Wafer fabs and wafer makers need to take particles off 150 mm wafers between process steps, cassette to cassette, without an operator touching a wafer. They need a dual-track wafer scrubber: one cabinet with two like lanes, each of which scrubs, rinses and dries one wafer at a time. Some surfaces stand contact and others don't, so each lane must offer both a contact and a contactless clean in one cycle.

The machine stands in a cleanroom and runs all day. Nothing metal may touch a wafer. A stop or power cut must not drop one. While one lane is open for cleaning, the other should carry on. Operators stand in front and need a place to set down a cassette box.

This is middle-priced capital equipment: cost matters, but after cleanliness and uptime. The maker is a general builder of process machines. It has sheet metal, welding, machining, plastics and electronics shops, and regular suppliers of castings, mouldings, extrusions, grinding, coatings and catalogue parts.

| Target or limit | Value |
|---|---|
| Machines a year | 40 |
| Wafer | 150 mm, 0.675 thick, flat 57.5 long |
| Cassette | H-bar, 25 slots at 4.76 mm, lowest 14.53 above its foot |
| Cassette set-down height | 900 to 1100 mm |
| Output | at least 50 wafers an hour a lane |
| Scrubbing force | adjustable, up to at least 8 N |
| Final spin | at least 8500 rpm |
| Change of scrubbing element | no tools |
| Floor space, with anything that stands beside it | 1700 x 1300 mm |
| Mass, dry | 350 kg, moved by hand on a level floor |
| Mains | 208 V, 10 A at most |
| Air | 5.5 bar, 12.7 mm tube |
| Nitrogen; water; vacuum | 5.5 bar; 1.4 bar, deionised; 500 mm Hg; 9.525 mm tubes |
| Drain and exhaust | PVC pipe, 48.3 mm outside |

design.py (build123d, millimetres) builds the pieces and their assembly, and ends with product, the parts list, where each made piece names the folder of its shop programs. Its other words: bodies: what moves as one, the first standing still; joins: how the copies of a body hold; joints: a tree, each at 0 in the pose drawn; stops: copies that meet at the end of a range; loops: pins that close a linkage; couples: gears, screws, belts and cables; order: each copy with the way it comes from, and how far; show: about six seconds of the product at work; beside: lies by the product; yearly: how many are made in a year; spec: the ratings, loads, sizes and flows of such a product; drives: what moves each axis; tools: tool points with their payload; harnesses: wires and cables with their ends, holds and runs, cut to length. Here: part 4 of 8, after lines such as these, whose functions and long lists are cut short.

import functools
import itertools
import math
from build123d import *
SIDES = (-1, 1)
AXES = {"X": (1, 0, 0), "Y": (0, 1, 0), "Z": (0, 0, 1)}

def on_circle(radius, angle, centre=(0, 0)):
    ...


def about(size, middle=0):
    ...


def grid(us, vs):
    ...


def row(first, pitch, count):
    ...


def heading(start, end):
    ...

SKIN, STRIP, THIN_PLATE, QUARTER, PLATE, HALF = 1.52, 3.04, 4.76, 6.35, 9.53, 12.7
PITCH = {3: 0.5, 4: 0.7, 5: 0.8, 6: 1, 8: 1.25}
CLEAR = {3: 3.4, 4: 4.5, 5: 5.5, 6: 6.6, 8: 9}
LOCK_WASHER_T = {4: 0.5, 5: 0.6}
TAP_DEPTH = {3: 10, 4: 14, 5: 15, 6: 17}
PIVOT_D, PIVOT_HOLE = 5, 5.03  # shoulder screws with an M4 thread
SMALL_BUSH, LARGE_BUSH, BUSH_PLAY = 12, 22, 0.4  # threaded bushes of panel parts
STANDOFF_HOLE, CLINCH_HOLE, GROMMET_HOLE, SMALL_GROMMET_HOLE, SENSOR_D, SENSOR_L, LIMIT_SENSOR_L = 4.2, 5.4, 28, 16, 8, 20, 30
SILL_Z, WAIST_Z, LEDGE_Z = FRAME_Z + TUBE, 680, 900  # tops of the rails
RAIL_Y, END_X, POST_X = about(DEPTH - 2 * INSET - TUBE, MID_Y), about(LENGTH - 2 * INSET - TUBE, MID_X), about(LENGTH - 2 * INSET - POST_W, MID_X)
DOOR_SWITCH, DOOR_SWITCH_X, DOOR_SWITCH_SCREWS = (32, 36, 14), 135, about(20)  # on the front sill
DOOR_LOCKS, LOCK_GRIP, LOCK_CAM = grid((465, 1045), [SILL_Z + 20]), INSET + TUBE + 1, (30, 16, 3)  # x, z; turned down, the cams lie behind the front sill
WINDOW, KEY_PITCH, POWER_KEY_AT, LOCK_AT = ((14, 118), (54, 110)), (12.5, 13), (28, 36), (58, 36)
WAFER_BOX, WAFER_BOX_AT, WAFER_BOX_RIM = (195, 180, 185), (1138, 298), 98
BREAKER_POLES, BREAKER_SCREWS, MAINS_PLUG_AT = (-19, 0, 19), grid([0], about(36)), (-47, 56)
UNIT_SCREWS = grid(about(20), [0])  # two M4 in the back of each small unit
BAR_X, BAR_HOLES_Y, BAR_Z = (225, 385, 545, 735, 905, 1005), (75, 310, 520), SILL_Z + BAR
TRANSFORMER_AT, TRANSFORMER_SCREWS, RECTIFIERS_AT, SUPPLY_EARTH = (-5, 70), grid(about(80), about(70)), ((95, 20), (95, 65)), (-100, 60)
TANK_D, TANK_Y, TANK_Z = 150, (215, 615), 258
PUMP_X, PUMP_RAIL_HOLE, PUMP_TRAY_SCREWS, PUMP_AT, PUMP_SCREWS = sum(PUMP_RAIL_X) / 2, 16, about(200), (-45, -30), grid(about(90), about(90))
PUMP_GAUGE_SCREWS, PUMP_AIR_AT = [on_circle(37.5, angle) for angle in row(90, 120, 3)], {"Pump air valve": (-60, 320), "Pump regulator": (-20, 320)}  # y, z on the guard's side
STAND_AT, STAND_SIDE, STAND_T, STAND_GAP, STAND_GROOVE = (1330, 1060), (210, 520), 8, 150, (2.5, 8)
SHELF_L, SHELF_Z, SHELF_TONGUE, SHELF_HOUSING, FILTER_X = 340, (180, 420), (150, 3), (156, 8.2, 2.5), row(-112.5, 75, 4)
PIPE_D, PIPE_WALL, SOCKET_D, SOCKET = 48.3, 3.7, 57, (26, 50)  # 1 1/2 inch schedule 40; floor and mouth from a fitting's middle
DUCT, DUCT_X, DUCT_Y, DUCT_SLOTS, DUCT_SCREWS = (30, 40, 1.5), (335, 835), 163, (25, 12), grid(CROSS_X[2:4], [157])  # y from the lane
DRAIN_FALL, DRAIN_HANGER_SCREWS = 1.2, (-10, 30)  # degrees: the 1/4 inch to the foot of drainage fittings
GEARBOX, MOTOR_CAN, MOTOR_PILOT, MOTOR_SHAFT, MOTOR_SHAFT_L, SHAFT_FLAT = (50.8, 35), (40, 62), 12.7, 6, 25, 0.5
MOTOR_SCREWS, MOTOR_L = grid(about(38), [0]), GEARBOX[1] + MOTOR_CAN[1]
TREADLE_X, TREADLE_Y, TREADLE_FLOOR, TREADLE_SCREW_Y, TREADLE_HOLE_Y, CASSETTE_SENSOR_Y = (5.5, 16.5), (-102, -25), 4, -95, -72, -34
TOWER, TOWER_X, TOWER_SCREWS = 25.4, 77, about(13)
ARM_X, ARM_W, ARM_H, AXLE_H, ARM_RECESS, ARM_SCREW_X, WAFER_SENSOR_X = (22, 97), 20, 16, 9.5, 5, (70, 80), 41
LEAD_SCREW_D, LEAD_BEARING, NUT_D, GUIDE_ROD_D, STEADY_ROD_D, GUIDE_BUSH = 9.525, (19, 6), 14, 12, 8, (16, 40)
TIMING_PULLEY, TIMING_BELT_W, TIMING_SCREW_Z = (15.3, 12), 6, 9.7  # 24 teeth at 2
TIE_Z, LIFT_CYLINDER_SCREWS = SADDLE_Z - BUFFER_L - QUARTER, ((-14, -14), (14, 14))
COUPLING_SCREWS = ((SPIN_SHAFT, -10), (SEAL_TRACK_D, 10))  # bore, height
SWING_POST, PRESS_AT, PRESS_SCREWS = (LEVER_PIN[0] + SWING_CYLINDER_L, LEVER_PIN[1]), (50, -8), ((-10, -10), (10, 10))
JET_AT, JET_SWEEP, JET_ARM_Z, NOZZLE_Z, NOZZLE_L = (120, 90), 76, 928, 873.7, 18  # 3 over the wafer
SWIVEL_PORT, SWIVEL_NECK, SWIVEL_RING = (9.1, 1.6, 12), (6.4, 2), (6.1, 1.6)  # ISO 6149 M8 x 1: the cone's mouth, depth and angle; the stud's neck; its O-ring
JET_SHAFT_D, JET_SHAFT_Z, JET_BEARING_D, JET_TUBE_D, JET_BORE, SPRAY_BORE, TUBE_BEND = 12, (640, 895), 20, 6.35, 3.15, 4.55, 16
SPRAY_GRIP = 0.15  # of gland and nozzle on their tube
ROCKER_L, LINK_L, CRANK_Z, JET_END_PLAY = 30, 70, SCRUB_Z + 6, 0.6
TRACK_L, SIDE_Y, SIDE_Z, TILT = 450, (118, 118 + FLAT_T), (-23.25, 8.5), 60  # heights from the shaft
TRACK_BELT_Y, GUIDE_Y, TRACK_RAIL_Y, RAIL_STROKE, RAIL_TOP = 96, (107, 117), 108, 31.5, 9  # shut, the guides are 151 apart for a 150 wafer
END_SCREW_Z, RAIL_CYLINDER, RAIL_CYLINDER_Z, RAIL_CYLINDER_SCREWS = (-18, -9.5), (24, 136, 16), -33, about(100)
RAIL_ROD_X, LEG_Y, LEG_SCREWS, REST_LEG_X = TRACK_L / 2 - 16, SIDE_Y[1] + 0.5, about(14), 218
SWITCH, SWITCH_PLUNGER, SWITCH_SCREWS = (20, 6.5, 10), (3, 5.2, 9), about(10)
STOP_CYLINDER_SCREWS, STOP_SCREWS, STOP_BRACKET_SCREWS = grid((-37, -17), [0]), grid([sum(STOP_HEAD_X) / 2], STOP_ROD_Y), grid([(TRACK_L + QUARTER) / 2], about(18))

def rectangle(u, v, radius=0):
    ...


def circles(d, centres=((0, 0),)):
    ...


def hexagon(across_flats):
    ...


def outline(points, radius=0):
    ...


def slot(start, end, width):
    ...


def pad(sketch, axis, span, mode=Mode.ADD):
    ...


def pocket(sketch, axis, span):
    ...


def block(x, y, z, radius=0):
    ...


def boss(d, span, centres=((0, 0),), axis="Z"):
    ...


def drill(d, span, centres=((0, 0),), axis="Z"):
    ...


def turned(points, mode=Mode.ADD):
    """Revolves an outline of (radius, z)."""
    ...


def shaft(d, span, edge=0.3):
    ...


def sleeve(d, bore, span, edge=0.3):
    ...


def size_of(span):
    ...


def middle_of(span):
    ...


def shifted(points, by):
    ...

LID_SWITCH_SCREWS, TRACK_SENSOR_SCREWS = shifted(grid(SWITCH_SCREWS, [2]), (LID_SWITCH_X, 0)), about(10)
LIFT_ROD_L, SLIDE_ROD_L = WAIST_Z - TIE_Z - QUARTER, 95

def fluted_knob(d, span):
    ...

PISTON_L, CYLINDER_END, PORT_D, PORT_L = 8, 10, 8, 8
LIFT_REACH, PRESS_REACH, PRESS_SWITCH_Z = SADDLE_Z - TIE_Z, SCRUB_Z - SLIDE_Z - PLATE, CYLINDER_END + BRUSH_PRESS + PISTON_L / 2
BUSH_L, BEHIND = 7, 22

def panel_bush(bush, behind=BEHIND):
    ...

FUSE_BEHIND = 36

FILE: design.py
def make_fuse_holder():
    with BuildPart() as part:
        panel_bush(SMALL_BUSH, FUSE_BEHIND)
        barb = (SMALL_BUSH + BUSH_PLAY) / 2 + 0.4
        pad(outline([(-barb, -SKIN), (-SMALL_BUSH / 2 + 0.5, -6), (SMALL_BUSH / 2 - 0.5, -6), (barb, -SKIN)]), "Y", about(3))
        fluted_knob(15, (2, 16))
        boss(19, (0, 4))
    return part.part


BREAKER = (57, 46, 48)


def make_breaker():
    """It stands behind its panel, whose inside is z = 0."""
    with BuildPart() as part:
        block(about(BREAKER[0]), about(BREAKER[1]), (-BREAKER[2], 0), 2)
        boss(SMALL_BUSH, (0, 5), grid(BREAKER_POLES, [0]))
        boss(6, (5, 20), grid(BREAKER_POLES, [0]))
        drill(3, (-8, 0), BREAKER_SCREWS)
    return part.part


def make_handle_tie():
    with BuildPart() as part:
        block(about(size_of(BREAKER_POLES[::2]) + 10), about(10), (-5, 2), 2)
        drill(5.95, (-5, 0), grid(BREAKER_POLES, [0]))
    return part.part


def unit(size):
    block(about(size[0]), about(size[1]), (0, size[2]), 2)
    drill(4, (0, 9), UNIT_SCREWS)


CONTACTOR, TERMINAL_BLOCK, SERVO, VACUUM_SWITCH, FLOW_SWITCH = (45, 70, 50), (60, 40, 30), (76, 130, 26), (32, 32, 36), (44, 110, 40)


def make_contactor():
    with BuildPart() as part:
        unit(CONTACTOR)
        block(about(CONTACTOR[0]), about(36), (CONTACTOR[2], 72), 2)
    return part.part


def make_terminal_block():
    with BuildPart() as part:
        unit(TERMINAL_BLOCK)
        drill(6, (24, 30), grid(row(-22.5, 15, 4), about(22)))
    return part.part


def make_servo_drive():
    with BuildPart() as part:
        unit(SERVO)
        for x in row(-32, 8, 9):
            block(about(2, x), about(SERVO[1] - 30), (SERVO[2], SERVO[2] + 10))
    return part.part


def make_vacuum_switch():
    with BuildPart() as part:
        unit(VACUUM_SWITCH)
    return part.part


TRANSFORMER = (112, 90, 100)


def make_transformer():
    width, length, height = TRANSFORMER
    with BuildPart() as part:
        block(about(width), about(length), (0, 9), 3)
        block(about(width), about(50), (9, height))
        pad(rectangle(about(length), (26, height - 16), 12), "X", about(72))
        drill(4, (0, 9), TRANSFORMER_SCREWS)
    return part.part


def make_rectifier():
    with BuildPart() as part:
        block(about(28.5), about(28.5), (0, 11), 2)
        drill(4, (0, 11))
    return part.part


CAPACITOR_L = 105


def make_capacitor():
    with BuildPart() as part:
        shaft(64, (0, CAPACITOR_L), 2)
        boss(10, (CAPACITOR_L, CAPACITOR_L + 5), grid(about(28), [0]))
        drill(4, (0, 9), UNIT_SCREWS)
    return part.part

def barrel_sensor(length, seat):
    """Its sensing face is z = 0, and its lock nut bears that far behind it."""
    with BuildPart() as part:
        shaft(SENSOR_D, (-length, 0))
        pad(hexagon(12), "Z", (-seat - 3, -seat))
    return part.part


def make_proximity_sensor():
    return barrel_sensor(SENSOR_L, TREADLE_FLOOR)


def make_park_sensor():
    return barrel_sensor(SENSOR_L, CRANK_Z - 1 - WAIST_Z)


def make_limit_sensor():
    return barrel_sensor(LIMIT_SENSOR_L, TOWER)


def make_wafer_sensor():
    with BuildPart() as part:
        add(barrel_sensor(SENSOR_L, ARM_H - 1))
        drill(2.5, (-1, 0), grid(about(3.2), [0]))
    return part.part


TRACK_SENSOR = (20, 24, 12)


def make_track_sensor():
    """It reaches between the belt's two strands, and looks up at the wafer from inside them"""
    width, reach, height = TRACK_SENSOR
    with BuildPart() as part:
        block(about(width), about(height), (0, reach), 1.5)
        drill(3, (height / 2 - 1, height), grid(about(5), [reach - 4]), "Y")
        drill(3, (0, 8), grid(TRACK_SENSOR_SCREWS, [0]))
    return part.part


def make_guard_switch():
    (width, depth, height), (x, y, tip) = SWITCH, SWITCH_PLUNGER
    with BuildPart() as part:
        block(about(width), (0, depth), about(height))
        boss(2, (0, tip), [(x, y)])
        drill(3.2, (0, depth), grid(SWITCH_SCREWS, [0]), "Y")
    return part.part


def make_door_switch():
    width, depth, height = DOOR_SWITCH
    with BuildPart() as part:
        block(about(width), about(depth), (0, height), 2)
        boss(8, (SKIN - RAIL_Y[0], 0), [(0, height / 2)], "Y")
        drill(CLEAR[5], (0, height), grid(DOOR_SWITCH_SCREWS, [0]))
    return part.part


def make_wiring_duct():
    (width, height, wall), (pitch, gap) = DUCT, DUCT_SLOTS
    with BuildPart() as part:
        block(DUCT_X, about(width), (-height, 0))
        block(DUCT_X, about(width + 1), (-height, 2 - height))
        pocket(rectangle(about(width - 2 * wall), (-height, -wall)), "X", DUCT_X)
        for x in row(DUCT_X[0] + pitch, pitch, size_of(DUCT_X) // pitch - 1):
            pocket(rectangle(about(gap, x), (-height, -8)), "Y", about(width + 1))
        drill(CLEAR[5], (-wall, 0), shifted(DUCT_SCREWS, (0, -DUCT_Y)))
    return part.part


def make_duct_cover():
    width, _, wall = DUCT
    with BuildPart() as part:
        block(DUCT_X, about(width + 4), (-wall, 4))
        pocket(rectangle(about(width + 1), (0, 2)), "X", DUCT_X)
        pocket(rectangle(about(width), (0, 4)), "X", DUCT_X)
    return part.part


CLIP_BORE, CLIP_WALL, CLIP_DROP = {"Hose clip": 11, "Wire clip": 4}, 1.2, 10.75


def p_clip(bore):
    eye = [(-CLIP_DROP, bore / 2 + CLIP_WALL)]
    with BuildPart() as part:
        block(about(9.5), (-CLIP_DROP, 5), (0, 2))
        boss(bore + 2 * CLIP_WALL, about(9.5), eye, "X")
        drill(bore, about(9.5), eye, "X")
        drill(CLEAR[4], (0, 2))
    return part.part


def make_hose_clip():
    return p_clip(CLIP_BORE["Hose clip"])


def make_wire_clip():
    return p_clip(CLIP_BORE["Wire clip"])


def make_cable_gland():
    with BuildPart() as part:
        boss(LARGE_BUSH, (-BUSH_L, 0))
        pad(hexagon(26), "Z", (0, 5))
        shaft(22, (4, 24), 3)
        drill(9, (-BUSH_L, 24))
    return part.part


def make_key_mat():
    with BuildPart() as part:
        block((122, 202), (28, 120), (0, 1), 2)
        with Locations((162, 84, 1)), GridLocations(*KEY_PITCH, 6, 5):
            Box(10, 10.5, 1.5, align=(Align.CENTER, Align.CENTER, Align.MIN))
        with Locations((162, 40, 1)), GridLocations(19, 0, 4, 1):
            Box(16, 12, 1.5, align=(Align.CENTER, Align.CENTER, Align.MIN))
    return part.part


# ======================================================================================================================
# Bought parts: fluids
# ======================================================================================================================
VALVE_D, VALVE_H, VALVE_PORT_Z, GAS_VALVE, JET_VALVE = 20, 48, (6, 16), (30, 22, 22), (36, 30, 36)


def stud_valve(ports):
    with BuildPart() as part:
        shaft(VALVE_D, (0, VALVE_H), 1)
        boss(5, (-6, 0))
        boss(PORT_D, (0, VALVE_D / 2 + PORT_L), grid([0], VALVE_PORT_Z[:ports]), "X")
        drill(2.5, (-6, 0))
    return part.part


def make_air_valve():
    """A coil for each way. With neither on."""
    with BuildPart() as part:
        add(stud_valve(2))
        for z in (24, 36):
            revolve(Plane.XZ * rectangle(about(1, VALVE_D / 2), about(1, z)), Axis.Z, mode=Mode.SUBTRACT)  # seams of the coils
    return part.part


def make_pilot_valve():
    return stud_valve(1)


def make_water_valve():
    return stud_valve(1)


def make_gas_valve():
    with BuildPart() as part:
        unit(GAS_VALVE)
        shaft(VALVE_D, (GAS_VALVE[2] - 1, VALVE_H), 1)
    return part.part


def make_jet_valve():
    with BuildPart() as part:
        unit(JET_VALVE)
        shaft(50, (JET_VALVE[2], 80), 3)
    return part.part


PUMP_AIR_UNIT, PUMP_COIL_L = (40, 40, 44), 55


def make_pump_air_valve():
    with BuildPart() as part:
        unit(PUMP_AIR_UNIT)
        boss(VALVE_D, (0, PUMP_COIL_L), [(0, PUMP_AIR_UNIT[2] / 2)], "Y")
    return part.part


def make_pump_regulator():
    with BuildPart() as part:
        unit(PUMP_AIR_UNIT)
        for d, top in ((36, 48), (26, 70), (8, 92)):
            boss(d, (0, top), [(0, PUMP_AIR_UNIT[2] / 2)], "Y")
    return part.part


def make_needle_valve():
    with BuildPart() as part:
        panel_bush(SMALL_BUSH, BUSH_L + 1)
        block(about(18), about(30), (0, 18), 2)
        boss(6, (18, 26))
        fluted_knob(20, (26, 38))
    return part.part


def make_flow_switch():
    with BuildPart() as part:
        unit(FLOW_SWITCH)
        drill(5, (38, 40), grid([0], about(80)))
    return part.part


def header_inlet(tube):
    with BuildPart() as part:
        block(about(16), about(16), (0, 18), 2)
        boss(SMALL_BUSH, (-8, 0))
        drill(6, (-8, 12))
        drill(5.5, (0, 8), [(0, 9)], "Y")
        drill(tube + 0.1, (4, 8), [(0, 9)], "Y")
    return part.part


def make_air_header_inlet():
    return header_inlet(8)


def make_water_header_inlet():
    return header_inlet(9.5)


FITTING_L = 14


def make_push_in_fitting():
    with BuildPart() as part:
        pad(hexagon(8), "Z", (0, 5))
        boss(PORT_D, (5, FITTING_L))
        boss(5, (-5, 0))
        drill(2.5, (-5, FITTING_L))
    return part.part


ELBOW_PORT = (FITTING_L, 0, 9)


def make_push_in_elbow():
    with BuildPart() as part:
        block(about(10), about(10), (0, FITTING_L), 2)
        boss(PORT_D, (0, FITTING_L), [ELBOW_PORT[1:]], "X")
        boss(5, (-5, 0))
        drill(3, (-5, 11))
        drill(2.5, (0, FITTING_L), [ELBOW_PORT[1:]], "X")
    return part.part


def make_purge_throttle():
    with BuildPart() as part:
        add(make_push_in_elbow())
        boss(3, (FITTING_L, FITTING_L + 5))
        fluted_knob(8, (FITTING_L + 5, FITTING_L + 9))
    return part.part


UNION_L = 16


def make_spray_union():
    """z = 0 is the end of the spray tube."""
    with BuildPart() as part:
        pad(hexagon(11), "Z", (-4, 12))
        boss(9, (-UNION_L, 0))
        drill(JET_TUBE_D, (0, 12))
        drill(2.5, (-UNION_L, 0))
    return part.part


SWIVEL_L = 30


def make_jet_swivel():
    with BuildPart() as part:
        pad(hexagon(17), "Z", (0, 10))
        boss(15, (10, SWIVEL_L))
        boss(SWIVEL_NECK[0], (-SWIVEL_NECK[1], 0))
        boss(8, (-10, -SWIVEL_NECK[1]))
        drill(3, (-10, SWIVEL_L))
    return part.part


def make_swivel_o_ring():
    with BuildPart() as part:
        Torus(sum(SWIVEL_RING) / 2, SWIVEL_RING[1] / 2)
    return part.part


def make_jet_nozzle():
    with BuildPart() as part:
        turned([(0.1, 0), (1.5, 0), (5, 6), (5, NOZZLE_L), (JET_TUBE_D / 2, NOZZLE_L), (JET_TUBE_D / 2, 10), (1.5, 10), (0.1, 2)])
    return part.part


def make_fan_nozzle():
    """Its slit spreads the spray into a level fan."""
    with BuildPart() as part:
        shaft(10, (-8, 6), 1)
        drill(JET_TUBE_D - SPRAY_GRIP, (-8, 0))
        drill(2, (0, 3.5))
        pocket(outline([(0, 2), (1.2, 7), (-1.2, 7)]), "Y", about(10))
    return part.part


def gauge(d, divisions=10):
    with BuildPart() as part:
        panel_bush(SMALL_BUSH)
        shaft(d, (0, 20), 1.5)
        drill(d - 10, (17, 20))
        pad(slot((0, 0), on_circle(0.35 * d, 225), 1.5), "Z", (17, 18))
        for angle in row(-45, 270 / divisions, divisions + 1):
            pocket(slot(on_circle(d / 2 - 11, angle), on_circle(d / 2 - 7, angle), 0.8), "Z", (16.7, 17))
    return part.part


def make_small_gauge():
    return gauge(55)


def make_pump_gauge():
    with BuildPart() as part:
        add(gauge(66, 12))
        boss(84, (0, 2))
        drill(CLEAR[3], (0, 2), PUMP_GAUGE_SCREWS)
    return part.part


def make_air_gauge():
    """Its stem points down, and its dial to the front."""
    with BuildPart() as part:
        panel_bush(SMALL_BUSH)
        pad(hexagon(15), "Z", (0, 10))
        boss(50, about(22), [(0, 33)], "Y")
        drill(42, (-11, -8), [(0, 33)], "Y")
        pad(slot((0, 33), (-11, 22), 1.5), "Y", (-9, -8))
    return part.part


def make_brush_regulator():
    with BuildPart() as part:
        panel_bush(LARGE_BUSH, 45)
        boss(28, (0, 10))
        fluted_knob(40, (10, 28))
    return part.part


def inlet_union(outside, inside):
    """Compression ends: for the building's tube outside, and for the machine's hose inside."""
    with BuildPart() as part:
        panel_bush(LARGE_BUSH)
        pad(hexagon(24), "Z", (0, 6))
        boss(17, (6, 14))
        pad(hexagon(22), "Z", (14, 30))
        drill(inside - 1.5, (-BEHIND, 30))
        drill(inside + 0.1, (-BEHIND, 10 - BEHIND))
        drill(outside + 0.1, (12, 30))
    return part.part


def make_inlet_union():
    return inlet_union(9.5, 9.5)


def make_gas_inlet_union():
    return inlet_union(9.5, 6)


def make_air_inlet_union():
    return inlet_union(12.7, 8)


AIR_SET = (50, 44, 50)


def make_air_set():
    with BuildPart() as part:
        unit(AIR_SET)
        boss(38, (-85, 0), [(0, 28)], "Y")
        boss(30, (0, 58), [(0, 28)], "Y")
    return part.part


FILTER_L, FILTER_OFF = 150, 44


def make_line_filter():
    with BuildPart() as part:
        boss(76, about(100), [(0, FILTER_OFF)], "X")
        fillet(part.edges().filter_by(GeomType.CIRCLE), 22)
        boss(20, about(FILTER_L), [(0, FILTER_OFF)], "X")
        for side in SIDES:  # the tube nuts, and the caps of vent and drain
            pad(Pos(0, FILTER_OFF) * hexagon(22), "X", about(16, side * (FILTER_L / 2 - 8)))
            boss(10, about(20, side * 52), [(side * 24, FILTER_OFF)], "X")
        unit((32, 16, 12))
    return part.part


CAPSULE_L = size_of(SHELF_Z) - STAND_T - 0.5
NPT_D, NPT_L, NPT_PITCH, NIPPLE_HEXAGON, FILTER_UNION_L = 13.7, 10, 1.41, 6, 55  # 1/4 NPT, made up with PTFE tape
CAPSULE_PORT = ((size_of(FILTER_X) - NIPPLE_HEXAGON) / 2, 0, CAPSULE_L - 30)


def make_filter_capsule():
    with BuildPart() as part:
        boss(66, (0, CAPSULE_L))
        fillet(part.edges().filter_by(GeomType.CIRCLE), 12)
        boss(29, (-12, CAPSULE_L + 4))
        boss(16, (-40, CAPSULE_L + 60))
        pad(hexagon(21), "Z", (CAPSULE_L + 24, CAPSULE_L + 44))
        boss(24, about(2 * CAPSULE_PORT[0]), [CAPSULE_PORT[1:]], "X")
        drill(6, about(2 * CAPSULE_PORT[0]), [CAPSULE_PORT[1:]], "X")
        for side in SIDES:
            drill(NPT_D, (side * CAPSULE_PORT[0], side * (CAPSULE_PORT[0] - NPT_L - 2)), [CAPSULE_PORT[1:]], "X")
    return part.part


def make_filter_nipple():
    """Joins two capsules; its taper threads seal, and hold them together"""
    with BuildPart() as part:
        pad(hexagon(17), "Z", about(NIPPLE_HEXAGON))
        sleeve(NPT_D, 6, about(NIPPLE_HEXAGON + 2 * NPT_L))
    return part.part


def make_filter_union():
    with BuildPart() as part:
        boss(NPT_D, (-NPT_L, 0))
        pad(hexagon(24), "Z", (0, 22))
        boss(20, (22, 30))
        fluted_knob(28, (30, FILTER_UNION_L))
        drill(6, (-NPT_L, FILTER_UNION_L))
        drill(9.6, (FILTER_UNION_L - 18, FILTER_UNION_L))
    return part.part


def make_vacuum_tank():
    foot, middle = BAR_Z - TANK_Z, middle_of(TANK_Y)
    with BuildPart() as part:
        boss(TANK_D, about(size_of(TANK_Y)), axis="Y")
        fillet(part.edges().filter_by(GeomType.CIRCLE), 45)
        boss(22, about(size_of(TANK_Y) + 16), axis="Y")
        for y in about(size_of(TANK_Y) - 100):
            boss(TANK_D + 3, about(6, y), axis="Y")  # seams of the heads
        for y in BAR_HOLES_Y[1:]:
            block(about(124), about(30, y - middle), (foot, foot + 3), 4)
            block(about(60), about(3, y - middle), (foot, 0))
            drill(CLEAR[5], (foot, foot + 3), grid(about(size_of(BAR_X[4:])), [y - middle]))
    return part.part


PUMP_HEAD, PUMP_H, PUMP_PORT_Z, PRESSURE_SWITCH = (64, 64, 80), 300, 45, (24, 42)


def make_jet_pump():
    with BuildPart() as part:
        block(about(110), about(110), (0, 10), 6)
        block(about(PUMP_HEAD[0]), about(PUMP_HEAD[1]), (10, PUMP_HEAD[2]), 4)
        boss(48, (PUMP_HEAD[2], 160))
        boss(100, (160, PUMP_H))
        for cap in ((160, 178), (PUMP_H - 18, PUMP_H)):
            block(about(110), about(110), cap, 10)
        boss(8, (160, PUMP_H + 6), grid(about(88), about(88)))
        drill(4, (0, 10), PUMP_SCREWS)
        drill(NPT_D, (-PUMP_HEAD[0] / 2, NPT_L + 2 - PUMP_HEAD[0] / 2), [(0, PUMP_PORT_Z)], "X")
    return part.part


def make_pressure_switch():
    """In the pump's head; it tells both lanes that their jets have pressure"""
    d, length = PRESSURE_SWITCH
    with BuildPart() as part:
        boss(NPT_D, (-NPT_L, 0))
        pad(hexagon(d + 3), "Z", (0, 10))
        shaft(d, (9, length), 1)
    return part.part


def pipe_fitting(*angles):
    """The water leaves along x, and the branch leans back from z by the drain's fall."""
    ways = [Plane((0, 0, 0), AXES["Y"], (x, 0, z)) for x, z in [on_circle(1, angle) for angle in (90 + DRAIN_FALL, *angles)]]
    with BuildPart() as part:
        block(*[about(SOCKET_D + 2)] * 3)
        fillet(part.edges(), 14)
        for way in ways:
            extrude(way * circles(SOCKET_D - (way is ways[0])), SOCKET[1])
        for way in ways:
            extrude(way.offset(SOCKET[0]) * circles(PIPE_D + 0.06), size_of(SOCKET), mode=Mode.SUBTRACT)
            extrude(way.offset(-20) * circles(PIPE_D - 2 * PIPE_WALL - (way is ways[0])), 20 + SOCKET[0], mode=Mode.SUBTRACT)
    return part.part


def make_drain_elbow():
    return pipe_fitting(0)


def make_drain_tee():
    return pipe_fitting(0, 180)


def make_drain_coupling():
    with BuildPart() as part:
        boss(55, about(44))
        for z in about(26):
            boss(57, about(9, z))
        drill(PIPE_D - 1, about(44))
    return part.part


def box_half(height, top_in):
    """A drafted tub that opens at z = 0, with a rim round its mouth."""
    width, length, _ = WAFER_BOX
    taper = math.degrees(math.atan(top_in / height))
    extrude(rectangle(about(width - 6), about(length - 6), 14), height, taper=taper)
    block(about(width), about(length), (0, 8), 16)
    extrude(rectangle(about(width - 10), about(length - 10), 12), height - 2, taper=taper, mode=Mode.SUBTRACT)


def make_wafer_box():
    with BuildPart() as part:
        box_half(WAFER_BOX_RIM - 20, 4)
        for x, y in grid(about(WAFER_BOX[0] - 62), about(WAFER_BOX[1] - 62)):
            block(about(44, x), about(44, y), (WAFER_BOX_RIM - 21, WAFER_BOX_RIM), 9)
    return part.part


def make_wafer_box_lid():
    height = WAFER_BOX[2] - WAFER_BOX_RIM
    with BuildPart() as part:
        box_half(height - 8, 4)
        for x in about(WAFER_BOX[0] - 30):
            block(about(8, x), about(WAFER_BOX[1] - 26), (height - 9, height), 3)
    return part.part


# ======================================================================================================================
# Pieces
# ======================================================================================================================
PIECES = {}
STAINLESS, NICKEL, ZINC, BRONZE = "stainless steel", "nickel", "zinc steel", "bronze"
BLACK, GREY, CREAM, WHITE, DARK = "#17181a paint", "#8d9092 paint", "#cfcdc2 paint", "#f0efe8 plastic", "black plastic"
ALUMINIUM, SHEET_304, BAR_303, ACETAL = "aluminium 6061-T6", "stainless steel 304", "stainless steel 303", "acetal (POM)"


def made(material, finish, names, **words):
    for name in names.split(", "):
        PIECES[name] = {"folder": name.lower().replace(" ", "_"), "material": material, "finish": finish, **words}


def bought(name, what, material, finish, grams, *threads, **words):
    PIECES[name] = {"bought": what, "material": material, "finish": finish, "grams": grams, **({"threads": list(threads)} if threads else {}), **words}


def standard(name, what, finish=STAINLESS):
    PIECES[name] = {"bought": what, "finish": finish}


def male(d, start, end, pitch=None):
    return {"male": True, "d": d, "pitch": pitch or PITCH[d], "from": [0, 0, start], "to": [0, 0, end]}


def tapped(d, start, end, centres=((0, 0),), pitch=None):
    return [{"male": False, "d": d, "pitch": pitch or PITCH[d], "from": [x, y, start], "to": [x, y, end]} for x, y in centres]


def radial(d, start, end, z, pitch=None):
    return {"male": False, "d": d, "pitch": pitch or PITCH[d], "from": [start, 0, z], "to": [end, 0, z]}


def cap(d, length):
    standard(name := f"Cap screw M{d}x{length}", f"ISO4762 M{d}x{length}")
    return name


def button(d, length):
    standard(name := f"Button screw M{d}x{length}", f"ISO7380 M{d}x{length}")
    return name


def grub(d, length):
    standard(name := f"Set screw M{d}x{length}", f"ISO4026 M{d}x{length}")
    return name


def standoff(length):
    standard(name := f"Standoff M3x{length}", f"STANDOFF M3x{length}")
    return name


def fuse(amps):
    bought(name := f"Fuse holder {amps} A", f"snap-in fuse holder 250 V 30 A, with a 6.3 x 32 time-lag fuse of {amps} A", "PA6", DARK, 14)
    return name


def shoulder(length, d=PIVOT_D):
    thread = {5: 4, 8: 6}[d]
    bought(name := f"Shoulder screw {d}x{length}", f"shoulder screw {d} x {length}, M{thread}", BAR_303, STAINLESS, round(0.0062 * d * d * (length + 3 * d), 1), male(thread, -length, -length - 1.5 * thread))
    return name


made("mild steel S235", BLACK, "Castor pad, Corner post, Strut boss, Sill rail, Waist rail, Ledge rail, Ledge arm, End rail, Cross tube, Rear upright, Deck leg, Deck bearer, Base bar, Pump rail, Hanger")
made(SHEET_304, STAINLESS, "Front panel, Door, End panel, Corner trim, Rear panel, Mains panel, Panel clip, Short panel clip, Strut bracket, Deck, Ledge shelf, Stop button plate, Keypad case, Ledge blank, "
     "Switch panel, Ledge end strap, Tray floor, Mains box, Mains box cover, Valve panel, Valve rail, Pump tray, Bulkhead, Wire screen, Balance beam, Jet link, Stop bracket, Drain hanger, Rear guard")
made("steel DC01", GREY, "Supply chassis, Supply cover")
made("steel DC01", CREAM, "Card cage, Card cage front")
made("steel DC01", "#c3c8cc paint", "Pump guard, Pump guard side")
made("steel DC01", "#38383c paint", "Gauge panel")
made("mild steel S235", "blackened steel", "Stay")
made("mild steel S235", ZINC, "Jet rocker, Limit flag")
made(ALUMINIUM, "#17181a anodised", "Tray end, Tray handle, Tray stop, Elevator carriage, Carriage riser, Cassette platform, Cassette fence, Short fence, End fence, Cassette stop, Saddle, Tie plate, Motor bell, "
     "Clutch cup, Brush slide, Swing lever, Beam post, Jet crank, Side bar, Track rail")
made(ALUMINIUM, "#3b3733 paint", "Belt tower, Lift tower, Hinge leg, Leg bar")
made(ALUMINIUM, NICKEL, "Indexer foot, Indexer base, Head plate, Belt arm, Motor bracket, Scrub base, Air ring, End plate, Rest leg, Stay post")
made(ALUMINIUM, "aluminium", "Air header")
made(BAR_303, STAINLESS, "Belt spool, Tip pulley, Motor pulley, Pillar, Quill, Clutch hub, Brush drive shaft, Cylinder post, Swing stop, Counterweight, Track shaft")
made("stainless steel 420", STAINLESS, "Spindle")
made("stainless steel 316", STAINLESS, "Brush column, Brush arbor, Jet shaft, Jet tube, Spray tube")
made("brass C360", NICKEL, "Track pulley, Belt idler, End idler")
made(ACETAL, WHITE, "Jack pulley, Stop sleeve, Chuck, Lift buffer, Quill bush, Column bearing, Jet bearing, Column cap, Jet cap, Wafer guide, Wafer stop, Card guide")
made(ACETAL, DARK, "Cassette treadle")
made("HDPE", WHITE, "Chamber tub, Chamber hood, Drip lip, Quill standpipe, Column standpipe, Jet standpipe, Drain outlet, Spray gland")
made("PP", WHITE, "Filter stand side, Filter stand shelf")
made("PVDF", WHITE, "Water header")
made("PVC", "#3c4046 plastic", "Front drain drop, Rear drain drop, Drain header, Drain tail, Drain nipple")
made("acrylic", "clear", "Card holder, Label holder, Sensor board cover, Lid")
made("acrylic", "#35191c plastic", "Display window")
made("FR4", "green plastic", "Keypad board, Distribution board, Processor board, Interface board, Sensor board")

standard("Clinch nut", "CLINCH M4")
standard("Key pin", "ISO2338 2x8")
standard("Tip axle", "ISO2338 4x32")
standard("Spool axle", "ISO2338 4x70")
standard("Chuck O-ring", "ORING 9.5x1.5", "black rubber")
standard("Swivel O-ring", "ORING 6.1x1.6", "black rubber")
standard("Tray foot", "FOOT 10x3", "black rubber")
for race in ("outer", "inner"):
    standard(f"Lead bearing {race}", "BEARING 626")
    standard(f"Spindle bearing {race}", "BEARING 6001")
    standard(f"Beam bearing {race}", "BEARING 688")

SMALL_THREAD, LARGE_THREAD, UNIT_THREADS = male(SMALL_BUSH, 0, -BUSH_L, 1), male(LARGE_BUSH, 0, -BUSH_L, 1), tapped(4, 0, 9, UNIT_SCREWS)
bought("Small panel nut", "panel nut M12 x 1", "brass", NICKEL, 3, *tapped(SMALL_BUSH, 0, 3, pitch=1))
bought("Large panel nut", "panel nut M22 x 1", "brass", NICKEL, 5, *tapped(LARGE_BUSH, 0, 3, pitch=1))
bought("Sealing screw", "sealing screw M5 x 12 with an EPDM ring under its button head", "stainless steel 316", STAINLESS, 3, male(5, 0, -12))
bought("Thumb screw", "knurled thumb screw M4 x 8, low, head 16 x 3.5, with a nylon locking patch", "stainless steel 316", STAINLESS, 6, male(4, 0, -8))
bought("Washer", "large washer M4, ISO 7093, 4.3 x 12 x 1", SHEET_304, STAINLESS, 0.8)
for thread in LOCK_WASHER_T:
    bought(f"Lock washer M{thread}", f"toothed lock washer M{thread}, DIN 6798 A", SHEET_304, STAINLESS, 0.2)
bought("Weld nut", "hexagon weld nut M6, DIN 929", SHEET_304, STAINLESS, 3, *tapped(6, 0, 5))
bought("Blanking plug", "blanking plug M12 x 1, head 22", "brass", NICKEL, 10, SMALL_THREAD)
bought("Board spacer", "nylon spacer 6 x 3.2 x 8", "PA6", WHITE, 0.2)
bought("Lid post", "hexagon socket post 7 x 16, M4 stud, for a 3.2 plunger", BAR_303, STAINLESS, 5, male(4, 0, -6))
bought("Lid knob", "snap-in plunger knob 13 with a 3.2 pin, for a 5 hole", "PA6", DARK, 2)
bought("Stay standoff", "hexagon standoff M4 x 50, male and female", BAR_303, STAINLESS, 16, male(4, 0, -6), *tapped(4, 50, 40))
bought("Clamp knob", "fluted knob 20 with a stainless M6 x 12 stud", BAR_303, DARK, 9, male(6, 0, -12))
bought("Guide rod", "hardened ground shaft 12 x 262", "hardened shaft steel", "chrome", 235)
bought("Steady rod", "hardened ground shaft 8 x 262", "hardened shaft steel", "chrome", 105)
for rod_name, rod_l in (("Lift rod", LIFT_ROD_L), ("Slide rod", SLIDE_ROD_L)):
    bought(rod_name, f"hardened ground shaft 12 x {rod_l:.0f}, both ends tapped M6", "hardened shaft steel", "chrome", round(0.85 * rod_l), *tapped(6, 0, -15), *tapped(6, -rod_l, 15 - rod_l))
bought("Cross rod", "hardened ground shaft 6 x 236, hard chromed, both ends tapped M3", "hardened shaft steel", "chrome", 52, *[hole for side in SIDES for hole in tapped(3, side * SIDE_Y[0], side * (SIDE_Y[0] - TAP_DEPTH[3]))])
for bush_name, bush_size, bush_grams in (("Axle", "4 x 7 x 20", 4), ("Guide", "12 x 16 x 40", 24), ("Journal", "6 x 10 x 19.5", 7), ("Thrust", "22 x 26 x 10.5", 11)):
    bought(f"{bush_name} bush", f"sintered bronze bush {bush_size}", "sintered bronze", BRONZE, bush_grams)
bought("Ball bush", "linear ball bush LM12UU", "steel", "steel", 40)
bought("Slide ball bush", "long linear ball bush LM12L without seals, 12 x 21 x 57", "steel", "steel", 80)
bought("Cam follower", "miniature needle cam follower 8 x 5, M4 stud", "steel", "steel", 4, male(4, 0, -8))
bought("Rail ball bush", "long linear ball bush LM6LUU, 6 x 12 x 35", "steel", "steel", 16)
bought("Wave spring", "wave spring for a 28 bearing seat, free length 5, 50 N at its fitted 3", "stainless spring steel 301", STAINLESS, 2)
bought("Roller clutch", "drawn-cup roller clutch HF0812", "steel", "steel", 4)
bought("Retaining ring", "push-on retaining ring for a 12 shaft", "stainless spring steel 301", STAINLESS, 1)
bought("Lip seal", "rotary shaft seal 10 x 22 x 6, low-friction lip of filled PTFE in a stainless case, for dry running and vacuum, 30 m/s", "PTFE", DARK, 5)
bought("Grommet", "rubber grommet, bore 22, for a 28 hole", "rubber EPDM", "black rubber", 3)
bought("Small grommet", "rubber grommet, bore 10, for a 16 hole", "rubber EPDM", "black rubber", 1.5)
bought("Hood clip", "spring flange clip 12 wide, for a grip of 6", "stainless spring steel 301", STAINLESS, 1.3, flexible=True)

CASTOR, HINGE, STRUT = "swivel castor 76, plate 80 x 70, 125 kg", "piano hinge 40 x 1, 1440 long, stainless, undrilled", "gas spring 8/18, stroke 210, length 488, 160 N, damped over its whole stroke, eyes"
bought("Castor fork", CASTOR, "steel", ZINC, 330)
bought("Castor wheel", CASTOR, "PA6", DARK, 130)
bought("Hinge fixed leaf", HINGE, SHEET_304, STAINLESS, 330)
bought("Hinge door leaf", HINGE, SHEET_304, STAINLESS, 280)
bought("Gas spring tube", STRUT, "steel", BLACK, 190)
bought("Gas spring rod", STRUT, "steel", "chrome", 120)
bought("Door lock", "quarter-turn lock 22, grip 55, for an 8 triangular key", SHEET_304, STAINLESS, 140, LARGE_THREAD, *tapped(5, -LOCK_GRIP, 12 - LOCK_GRIP))
bought("Lock cam", "straight cam 46 x 16 x 3 for a quarter-turn lock", SHEET_304, STAINLESS, 15)

for motor_name, gearing in (("Lift", "19.7:1, 300 rpm, 0.5 N m, with encoder"), ("Belt", "65.5:1, 100 rpm, 0.8 N m"), ("Scrub", "3:1, 2000 rpm, 0.15 N m, with encoder"),
                            ("Brush", "10:1, 600 rpm, 0.25 N m"), ("Jet", "60:1, 100 rpm, 0.8 N m")):
    motor_unit = f"DC gear motor 24 V, 51 gearbox, {gearing}, suppressed"
    bought(f"{motor_name} motor", motor_unit, "steel", "#9a8a55 paint", 440, *tapped(4, 0, -10, MOTOR_SCREWS))
    bought(f"{motor_name} motor shaft", motor_unit, "steel", "steel", 10)
SPIN_UNIT, MITRE_UNIT, LEAD_UNIT = "brushless servo motor NEMA 23, 48 V 250 W, 0.25 N m, 10000 rpm, double shaft, with encoder", "sealed stainless mitre gearbox 32, 1:1", "lead screw 3/8-16 with machined ends and acetal nut"
bought("Spin motor", SPIN_UNIT, "aluminium", BLACK, 1000)
bought("Spin motor shaft", SPIN_UNIT, "steel", "steel", 50)
bought("Spindle coupling", "beam coupling 25 x 30, bores 8 and 10", "aluminium", "aluminium", 32, *[radial(4, 12.5, bore / 2, z) for bore, z in COUPLING_SCREWS])
bought("Mitre gearbox", MITRE_UNIT, "stainless steel 316", STAINLESS, 150)
bought("Mitre input", MITRE_UNIT, "stainless steel 316", STAINLESS, 8)
bought("Mitre output", MITRE_UNIT, "stainless steel 316", STAINLESS, 12)
bought("Brush", "nylon roller brush 32 x 155, bristles 0.076, on a core with a 10 bore", "PA6", "#e6e0cc plastic", 60)
bought("Lead screw", LEAD_UNIT, BAR_303, STAINLESS, 130)
bought("Lead nut", LEAD_UNIT, ACETAL, DARK, 3, male(NUT_D, 0, 16, 1))
bought("Timing pulley", "timing pulley GT2, 24 teeth, bore 6", "aluminium", "aluminium", 6, radial(3, 9, MOTOR_SHAFT / 2, TIMING_SCREW_Z))
bought("Timing belt", "timing belt GT2 x 6, 190 long", "rubber CR", "black rubber", 2)
for belt_name, belt_l in (("Wafer", 163), ("Riser", 486), ("Left jack", 169), ("Right jack", 214), ("Track drive", 388), ("Track", 887)):
    bought(f"{belt_name} belt", f"round polyurethane belt 2.4 mm, endless, {belt_l} long", "TPU", "#d9cf9a plastic", round(0.0055 * belt_l, 1))
bought("Pulley tyre", "polyurethane ring 18 x 2.4", "TPU", "#c9ccb8 plastic", 0.4)
LIFT_UNIT, PRESS_UNIT = "double-acting air cylinder, bore 25, stroke 125, cushioned at both ends, with two reed switches", "low-friction air cylinder, bore 16, stroke 10, with a reed switch"
RAIL_UNIT, SWING_UNIT = "twin-piston air cylinder, bore 10, stroke 2 x 31.5, with two reed switches", "round air cylinder, bore 16, stroke 40, with eyes and a reed switch"
WAFER_STOP_UNIT = "twin-rod air cylinder, bore 6, stroke 20, ports at the back"
bought("Lift cylinder", LIFT_UNIT, "aluminium", "aluminium", 420, *tapped(4, 0, -9, LIFT_CYLINDER_SCREWS))
bought("Lift cylinder rod", LIFT_UNIT, "steel", "chrome", 120, *tapped(5, LIFT_REACH, LIFT_REACH - 12))
bought("Press cylinder", PRESS_UNIT, "aluminium", "aluminium", 60, *tapped(4, 0, -9, PRESS_SCREWS))
bought("Press cylinder rod", PRESS_UNIT, "steel", "chrome", 40, *tapped(4, PRESS_REACH, PRESS_REACH - 12))
bought("Rail cylinder", RAIL_UNIT, "aluminium", "aluminium", 120,
       *[{"male": False, "d": 4, "pitch": PITCH[4], "from": [TRACK_L / 2 - RAIL_ROD_X, y, 0], "to": [TRACK_L / 2 - RAIL_ROD_X - 8, y, 0]} for y in RAIL_CYLINDER_SCREWS])
bought("Rail cylinder rod", RAIL_UNIT, "steel", "chrome", 14, *tapped(3, TRACK_RAIL_Y, TRACK_RAIL_Y - 8))
bought("Stop cylinder", WAFER_STOP_UNIT, "aluminium", "aluminium", 55, *tapped(3, 0, -8, STOP_CYLINDER_SCREWS))
bought("Stop cylinder rod", WAFER_STOP_UNIT, "steel", "chrome", 18, *tapped(3, 0, -8, STOP_SCREWS))
bought("Swing cylinder", SWING_UNIT, SHEET_304, STAINLESS, 80)
bought("Swing cylinder rod", SWING_UNIT, "steel", "chrome", 30)

STOP_UNIT = "emergency stop button 40, latching, two opening contacts 250 V 6 A"
bought("Stop button body", STOP_UNIT, "PA6", NICKEL, 45, LARGE_THREAD)
bought("Stop button", STOP_UNIT, "PA6", "#c8232c plastic", 12)
bought("Power key", "push button 25 x 19, one closing contact", "PC", WHITE, 8, SMALL_THREAD)
bought("Program lock", "rotary switch with knob, two positions", "PA6", DARK, 12, SMALL_THREAD)
bought("Key switch", "start button 22 with guard ring, 250 V 6 A", "PA6", "#2c2c30 plastic", 50, LARGE_THREAD)
bought("Selector", "selector switch 22, off and on, 250 V 6 A", "PA6", DARK, 45, LARGE_THREAD)
bought("Pilot lamp", "pilot lamp 12, red, 24 V 0.4 W", "PC", "#701420 plastic", 6, SMALL_THREAD)
bought("Mains lamp", "neon pilot lamp 12, red, 250 V", "PC", "#701420 plastic", 6, SMALL_THREAD)
bought("Buzzer", "two-tone panel buzzer 30, 24 V 0.4 W", "aluminium", "aluminium", 25, LARGE_THREAD)
bought("Breaker", "three-pole circuit breaker 250 V 10 A", "bakelite", WHITE, 210, *tapped(3, 0, -8, BREAKER_SCREWS))
bought("Handle tie", "push-on handle tie for three breaker poles", "PA6", WHITE, 3)
bought("Contactor", "contactor, three poles 16 A and a closing auxiliary, coil 208 V", "PA6", "#55585c plastic", 330, *UNIT_THREADS)
bought("Terminal block", "terminal block, four ways, 600 V 30 A", "PA6", "#55585c plastic", 70, *UNIT_THREADS)
bought("Transformer", "transformer 208 V to 18 V 16 A and 34 V 13 A, 750 VA, with thermal fuse", "steel", "#4a4a48 paint", 6500, *tapped(4, 0, 9, TRANSFORMER_SCREWS))
bought("Rectifier", "bridge rectifier 200 V 35 A, tapped base", "aluminium", DARK, 25, *tapped(4, 0, 11))
bought("Capacitor", "electrolytic capacitor 22000 uF 75 V with bleeder and base clamp", "aluminium", "#22252b plastic", 480, *UNIT_THREADS)
bought("Servo drive", "brushless servo drive 48 V 6 A, 0 to 5 V command, with braking", "aluminium", BLACK, 300, *UNIT_THREADS)
for sensor_name in ("Proximity sensor", "Park sensor"):
    bought(sensor_name, "inductive sensor M8 x 20 with lock nut, NPN, 24 V", BAR_303, NICKEL, 8, male(SENSOR_D, -SENSOR_L, 0, 1))
bought("Limit sensor", "inductive sensor M8 x 30 with lock nut, NPN, 24 V", BAR_303, NICKEL, 11, male(SENSOR_D, -LIMIT_SENSOR_L, 0, 1))
bought("Wafer sensor", "reflective optical sensor M8 x 20 with lock nut", BAR_303, DARK, 6, male(SENSOR_D, -SENSOR_L, 0, 1))
bought("Track sensor", "convergent-beam optical sensor, range 2 to 10, NPN, 24 V", "PBT-GF30", "#7d8c9c plastic", 10, *tapped(3, 0, 8, grid(TRACK_SENSOR_SCREWS, [0])))
for switch_name in ("Lid switch", "Tilt switch", "Hood switch"):
    bought(switch_name, "sealed subminiature microswitch, two closing contacts, 24 V 1 A", "PBT-GF30", DARK, 3)
bought("Door switch", "door interlock switch, one closing contact, 24 V 1 A, with a plunger that pulls out for service", "PBT-GF30", DARK, 22)
bought("Wiring duct", "slotted wiring duct 30 x 40, 500 long", "PVC", "#6f7478 plastic", 85)
bought("Duct cover", "cover for a wiring duct 30, 500 long", "PVC", "#6f7478 plastic", 45)
for clip_name, clip_bore in CLIP_BORE.items():
    bought(clip_name, f"nylon P-clip, bore {clip_bore}", "PA6", DARK, 0.6)
bought("Cable gland", "cable gland M22 for a 9 cable", "PA6", DARK, 12, LARGE_THREAD)
bought("Key mat", "membrane keypad, 34 keys, self-adhesive, with a 12-way tail", "PET", "#d9d9d6 plastic", 15)

bought("Air valve", "4/3 solenoid poppet valve, closed centre, two coils 24 V 1 W with hand overrides, two exhaust throttles, M5 stud, swivel push-in ports for 4 tube", "aluminium", DARK, 55, male(5, 0, -6))
bought("Pilot valve", "3/2 solenoid valve 24 V 1 W, normally shut, M5 stud, swivel push-in port for 4 tube", "aluminium", DARK, 40, male(5, 0, -6))
bought("Water valve", "2/2 solenoid valve 24 V 4 W, PVDF, normally shut, M5 stud, swivel push-in port for 4 tube", "PVDF", "#5b93b0 plastic", 50, male(5, 0, -6))
bought("Gas valve", "stacking 3/2 solenoid valve 24 V 4 W for gas, normally shut", "aluminium", DARK, 70, *UNIT_THREADS)
bought("Vacuum valve", "stacking 3/2 solenoid valve 24 V 4 W for vacuum, normally open", "aluminium", DARK, 70, *UNIT_THREADS)  # without power the chuck keeps its wafer
bought("Jet valve", "air-piloted high-pressure valve 400 bar, normally shut", "stainless steel 316", STAINLESS, 520, *UNIT_THREADS)
bought("Dump valve", "air-piloted high-pressure valve 400 bar, normally open, with a 0.3 orifice and an outlet for 4 tube", "stainless steel 316", STAINLESS, 520, *UNIT_THREADS)
bought("Pump air valve", "stacking 3/2 solenoid shut-off and exhaust valve 24 V 2 W, normally shut, for 8 tube, with a pilot outlet for 4 tube", "aluminium", DARK, 220, *UNIT_THREADS)
bought("Pump regulator", "stacking relieving air regulator 0.5 to 4.9 bar with back flow, for 8 tube", "aluminium", "aluminium", 240, *UNIT_THREADS)
bought("Needle valve", "needle valve, PVDF, for 4 tube", "PVDF", "#7b7f78 plastic", 25, SMALL_THREAD)
bought("Flow switch", "flow switch 2 to 30 l/h, PVDF, reed contact", "PVDF", "#dedbcb plastic", 160, *UNIT_THREADS)

bought("Vacuum switch", "stacking vacuum switch, set at 400 mm Hg", "PA6", "#55585c plastic", 45, *UNIT_THREADS)
bought("Air header inlet", "push-in elbow M12 x 1 for 8 tube", "brass", NICKEL, 25, male(SMALL_BUSH, 0, -8, 1))
bought("Water header inlet", "push-in elbow M12 x 1 for 9.525 tube", "PVDF", WHITE, 8, male(SMALL_BUSH, 0, -8, 1))
bought("Push-in fitting", "push-in fitting M5 for 4 tube, metal-free", "PVDF", WHITE, 1.5, male(5, 0, -5))
bought("Spray union", "reducing compression union, 6.35 to 4 tube", "PVDF", WHITE, 4)
bought("Purge throttle", "push-in swivel elbow M5 for 4 tube, with a needle throttle, 0 to 50 l/min", "brass", NICKEL, 11, male(5, 0, -5))
bought("Push-in elbow", "push-in swivel elbow M5 for 4 tube", "brass", NICKEL, 8, male(5, 0, -5))
bought("Jet swivel", "high-pressure swivel, 400 bar, stud M8 x 1 to ISO 6149-2 with a nylon locking patch", "stainless steel 316", STAINLESS, 45, male(8, -SWIVEL_NECK[1], -10, 1))
bought("Jet nozzle", "jet nozzle with a 0.2 sapphire orifice, compression end for 6.35 tube", "stainless steel 316", STAINLESS, 7)
bought("Fan nozzle", "flat fan nozzle, 50 degrees, push-on for 6.35 tube", "PVDF", WHITE, 2)
bought("Small gauge", "pressure gauge 55, 0 to 1 bar, back entry", SHEET_304, "#dcdcd8 paint", 80, SMALL_THREAD)
bought("Pump gauge", "pressure gauge 63 with front flange, 0 to 600 bar, liquid-filled case, back entry with a snubber", "stainless steel 316", STAINLESS, 200)
bought("Air gauge", "pressure gauge 50, 0 to 7 bar, bottom entry", SHEET_304, "#dcdcd8 paint", 70, SMALL_THREAD)
bought("Brush regulator", "precision air regulator 0 to 1 bar", "aluminium", DARK, 110, LARGE_THREAD)
bought("Inlet union", "bulkhead union for 9.525 tube", "stainless steel 316", STAINLESS, 95, LARGE_THREAD)
bought("Gas inlet union", "reducing bulkhead union, 9.525 to 6 tube", "stainless steel 316", STAINLESS, 95, LARGE_THREAD)
bought("Air inlet union", "reducing bulkhead union, 12.7 to 8 tube", "stainless steel 316", STAINLESS, 90, LARGE_THREAD)
bought("Air set", "air filter and regulator, 10 bar, with an outlet block for three 8 tubes and one 4 tube", "aluminium", "aluminium", 420, *UNIT_THREADS)
bought("Line filter", "water filter capsule 0.2 um, with saddle", "PP", WHITE, 180, *UNIT_THREADS)
bought("Filter capsule", "water filter capsule 10 inch, 0.45 um, ports 1/4 NPT", "PP", WHITE, 380,
       *[radial(NPT_D, side * CAPSULE_PORT[0], side * (CAPSULE_PORT[0] - NPT_L - 2), CAPSULE_PORT[2], NPT_PITCH) for side in SIDES])
bought("Filter nipple", "hexagon nipple 1/4 NPT", "PVDF", WHITE, 7, *[male(NPT_D, side * NIPPLE_HEXAGON / 2, side * (NIPPLE_HEXAGON / 2 + NPT_L), NPT_PITCH) for side in SIDES])
bought("Filter union", "compression union, 1/4 NPT to 9.525 tube", "PVDF", WHITE, 40, male(NPT_D, 0, -NPT_L, NPT_PITCH))
bought("Vacuum tank", "steel tank 6 l with feet", "steel", BLACK, 3800)
bought("Jet pump", "air-driven water pump 70:1, 345 bar, wetted parts of 316 and PTFE, with a relief valve to its inlet, on rubber mounts", "stainless steel 316", "#4b4e52 paint", 7500, *tapped(4, 0, 10, PUMP_SCREWS),
       radial(NPT_D, -PUMP_HEAD[0] / 2, NPT_L + 2 - PUMP_HEAD[0] / 2, PUMP_PORT_Z, NPT_PITCH))
bought("Pressure switch", "pressure switch for 600 bar, set at 80 bar, two closing contacts, 1/4 NPT", "stainless steel 316", STAINLESS, 110, male(NPT_D, 0, -NPT_L, NPT_PITCH))
bought("Drain elbow", "PVC drainage elbow 1 1/2 inch, pitched", "PVC", "#3c4046 plastic", 130)
bought("Drain tee", "PVC drainage tee 1 1/2 inch, pitched", "PVC", "#3c4046 plastic", 170)
bought("Drain coupling", "push-fit rubber pipe coupling 1 1/2 inch", "rubber EPDM", "black rubber", 70)
bought("Wafer box", "storage box for a 150 cassette", "PP", "#e4e6e6 plastic", 260, prop=True)
bought("Wafer box lid", "lid of a storage box for a 150 cassette", "PP", "#e4e6e6 plastic", 190, prop=True)


# ======================================================================================================================
# Fitting: each copy's place, body, join and step, in the order of assembly
# ======================================================================================================================
PLACES, BODIES = {}, {"frame": []}
JOINS, JOINTS, STOPS, LOOPS, COUPLES, DRIVES, TOOLS, BESIDE = [], [], [], [], [], [], [], []
NAMED = {}  # the copies that the wiring refers to
FACING = {"+Z": Rot(0, 0, 0), "-Z": Rot(180, 0, 0), "+X": Rot(0, 90, 0), "-X": Rot(0, -90, 0), "+Y": Rot(-90, 0, 0), "-Y": Rot(90, 0, 0)}


def at(x=0, y=0, z=0, facing="+Z", turn=0):
    """A place whose z axis faces that way, turned about it."""
    return Pos(x, y, z) * FACING[facing] * Rot(0, 0, turn)


def upright(x, y, z, facing):
    """The same, with its y axis up."""
    return at(x, y, z, facing, {"-Y": 0, "+Y": 180, "+X": 90, "-X": -90}[facing])


def each(centres, z=0, facing="+Z", on=Pos(), turn=0):
    return [on * at(x, y, z, facing, turn) for x, y in centres]


def signed(side, axis):
    return ("+" if side > 0 else "-") + axis


def figures(vector):
    return [round(value, 4) + 0 for value in vector]


def way_of(place, local=AXES["Z"]):
    return figures((place * Pos(*local)).position - place.position)


def place_of(copy):
    piece, _, number = copy.rpartition("-")
    return PLACES[piece][int(number) - 1]


def belt_place(start, end, y):
    """A belt that stands upright, from one pulley's (x, z) to the other's."""
    return at(start[0], y, start[1], "-Y", heading(start, end))


class Build:
    """The machine, or a group that is built aside. Its places count from origin, and the names of its bodies begin with prefix."""

    def __init__(self, prefix="", origin=Pos(), name=None, body=None):
        self.prefix, self.origin, self.name, self.own, self.steps = prefix, origin, name or prefix, body, []

    def aside(self, name, body=None):
        return Build(self.prefix, self.origin, self.body(name), body)

    def body(self, name):
        return "frame" if name in (None, "frame") else f"{self.prefix} {name}".strip()

    def copy(self, piece, place, body):
        PLACES.setdefault(piece, []).append(self.origin * place)
        BODIES.setdefault(self.body(body or self.own), []).append(name := f"{piece}-{len(PLACES[piece])}")
        return name

    def step(self, names, way, travel):
        """way: an axis, a place that gives its own z axis, a path, or None for what is put on in place."""
        words = {"in_place": "wound"} if way is None else {"path": way} if isinstance(way, list) else {"from": way_of(FACING.get(way) if isinstance(way, str) else way), "travel": travel}
        self.steps.append({"put": names, **(words if self.steps else {})})

    def put(self, piece, *places, way="own", travel=60, body=None, **joins):
        """Copies of one piece in one step; "own" and "back" are along their z axis. joins: kind = the other copy, or one for each."""
        names = [self.copy(piece, place, body) for place in places]
        self.step(names, places[0] if way == "own" else places[0] * FACING["-Z"] if way == "back" else way, travel)
        for kind, others in joins.items():
            JOINS.extend([name, other, kind] for name, other in zip(names, itertools.repeat(others) if isinstance(others, str) else others))
        return names if len(names) > 1 else names[0]

    def unit(self, *parts, way="+Z", travel=60):
        """The parts of a bought unit, each as (piece, place, body)."""
        names = [self.copy(*part) for part in parts]
        self.step(names, way, travel)
        return names

    def mount(self, group, way="+Z", travel=60):
        self.steps.append({"group": group.name, "steps": group.steps})
        self.step(["@" + group.name], way, travel)

    def point(self, *local):
        return figures((self.origin * Pos(*local)).position)

    def joint(self, kind, name, on, point, axis, **words):
        JOINTS.append({"name": self.body(name), "type": kind, "on": self.body(on), "moves": self.body(name), "at": self.point(*point), "axis": way_of(FACING[axis]) if isinstance(axis, str) else axis, **words})

    def stops(self, name, *ends):
        STOPS.extend({"joint": self.body(name), "at": value, "between": between} for value, *between in ends)

    def couple(self, follows, drive, between, **words):
        COUPLES.append({"follows": self.body(follows), "drive": self.body(drive), "between": list(between), **words})

    def loop(self, first, second, point, axis, **words):
        LOOPS.append({"between": [self.body(first), self.body(second)], "at": self.point(*point), "axis": list(AXES[axis]), **words})

    def drive(self, name, by, rated, peak, speed, **words):
        DRIVES.append({"joint": self.body(name), "by": list(by), "rated": rated, "peak": peak, "speed": speed, **words})

    def keep(self, **copies):
        NAMED.update({self.body(name.replace("_", " ")): copy for name, copy in copies.items()})

    def gear_motor(self, kind, place, body, grip, screw, flat=0):
        """A gear motor behind a plate of thickness grip, with its two screws."""
        motor = self.unit((f"{kind} motor", place, None), (f"{kind} motor shaft", place * Rot(0, 0, flat), body), way=place * FACING["-Z"], travel=30)
        self.put(screw, *each(MOTOR_SCREWS, grip, on=place), travel=25)
        return motor

    def earth_screw(self, d, length, place, **way):
        """It holds an earth wire's ring lug on a toothed washer, and nothing else."""
        self.put(f"Lock washer M{d}", place, **way)
        return self.put(button(d, length), place * Pos(0, 0, LOCK_WASHER_T[d]), **way)

    def panel_parts(self, piece, places, nut="Small", t=SKIN, nut_way="own"):
        parts = self.put(piece, *places, travel=50)
        self.put(f"{nut} panel nut", *[place * at(0, 0, -t, "-Z") for place in places], way=nut_way, travel=46)
        return parts

    def from_behind(self, piece, places, t=SKIN, screws=UNIT_SCREWS):
        """Units on a sheet, each with its M4 screws from the other side."""
        units = self.put(piece, *places)
        self.put(button(4, 8 if t < 2 else 10), *[screw for place in places for screw in each(screws, -t, "-Z", place)], travel=15)
        return units


def weld(first, *others):
    JOINS.extend([first, other, "weld"] for other in others)
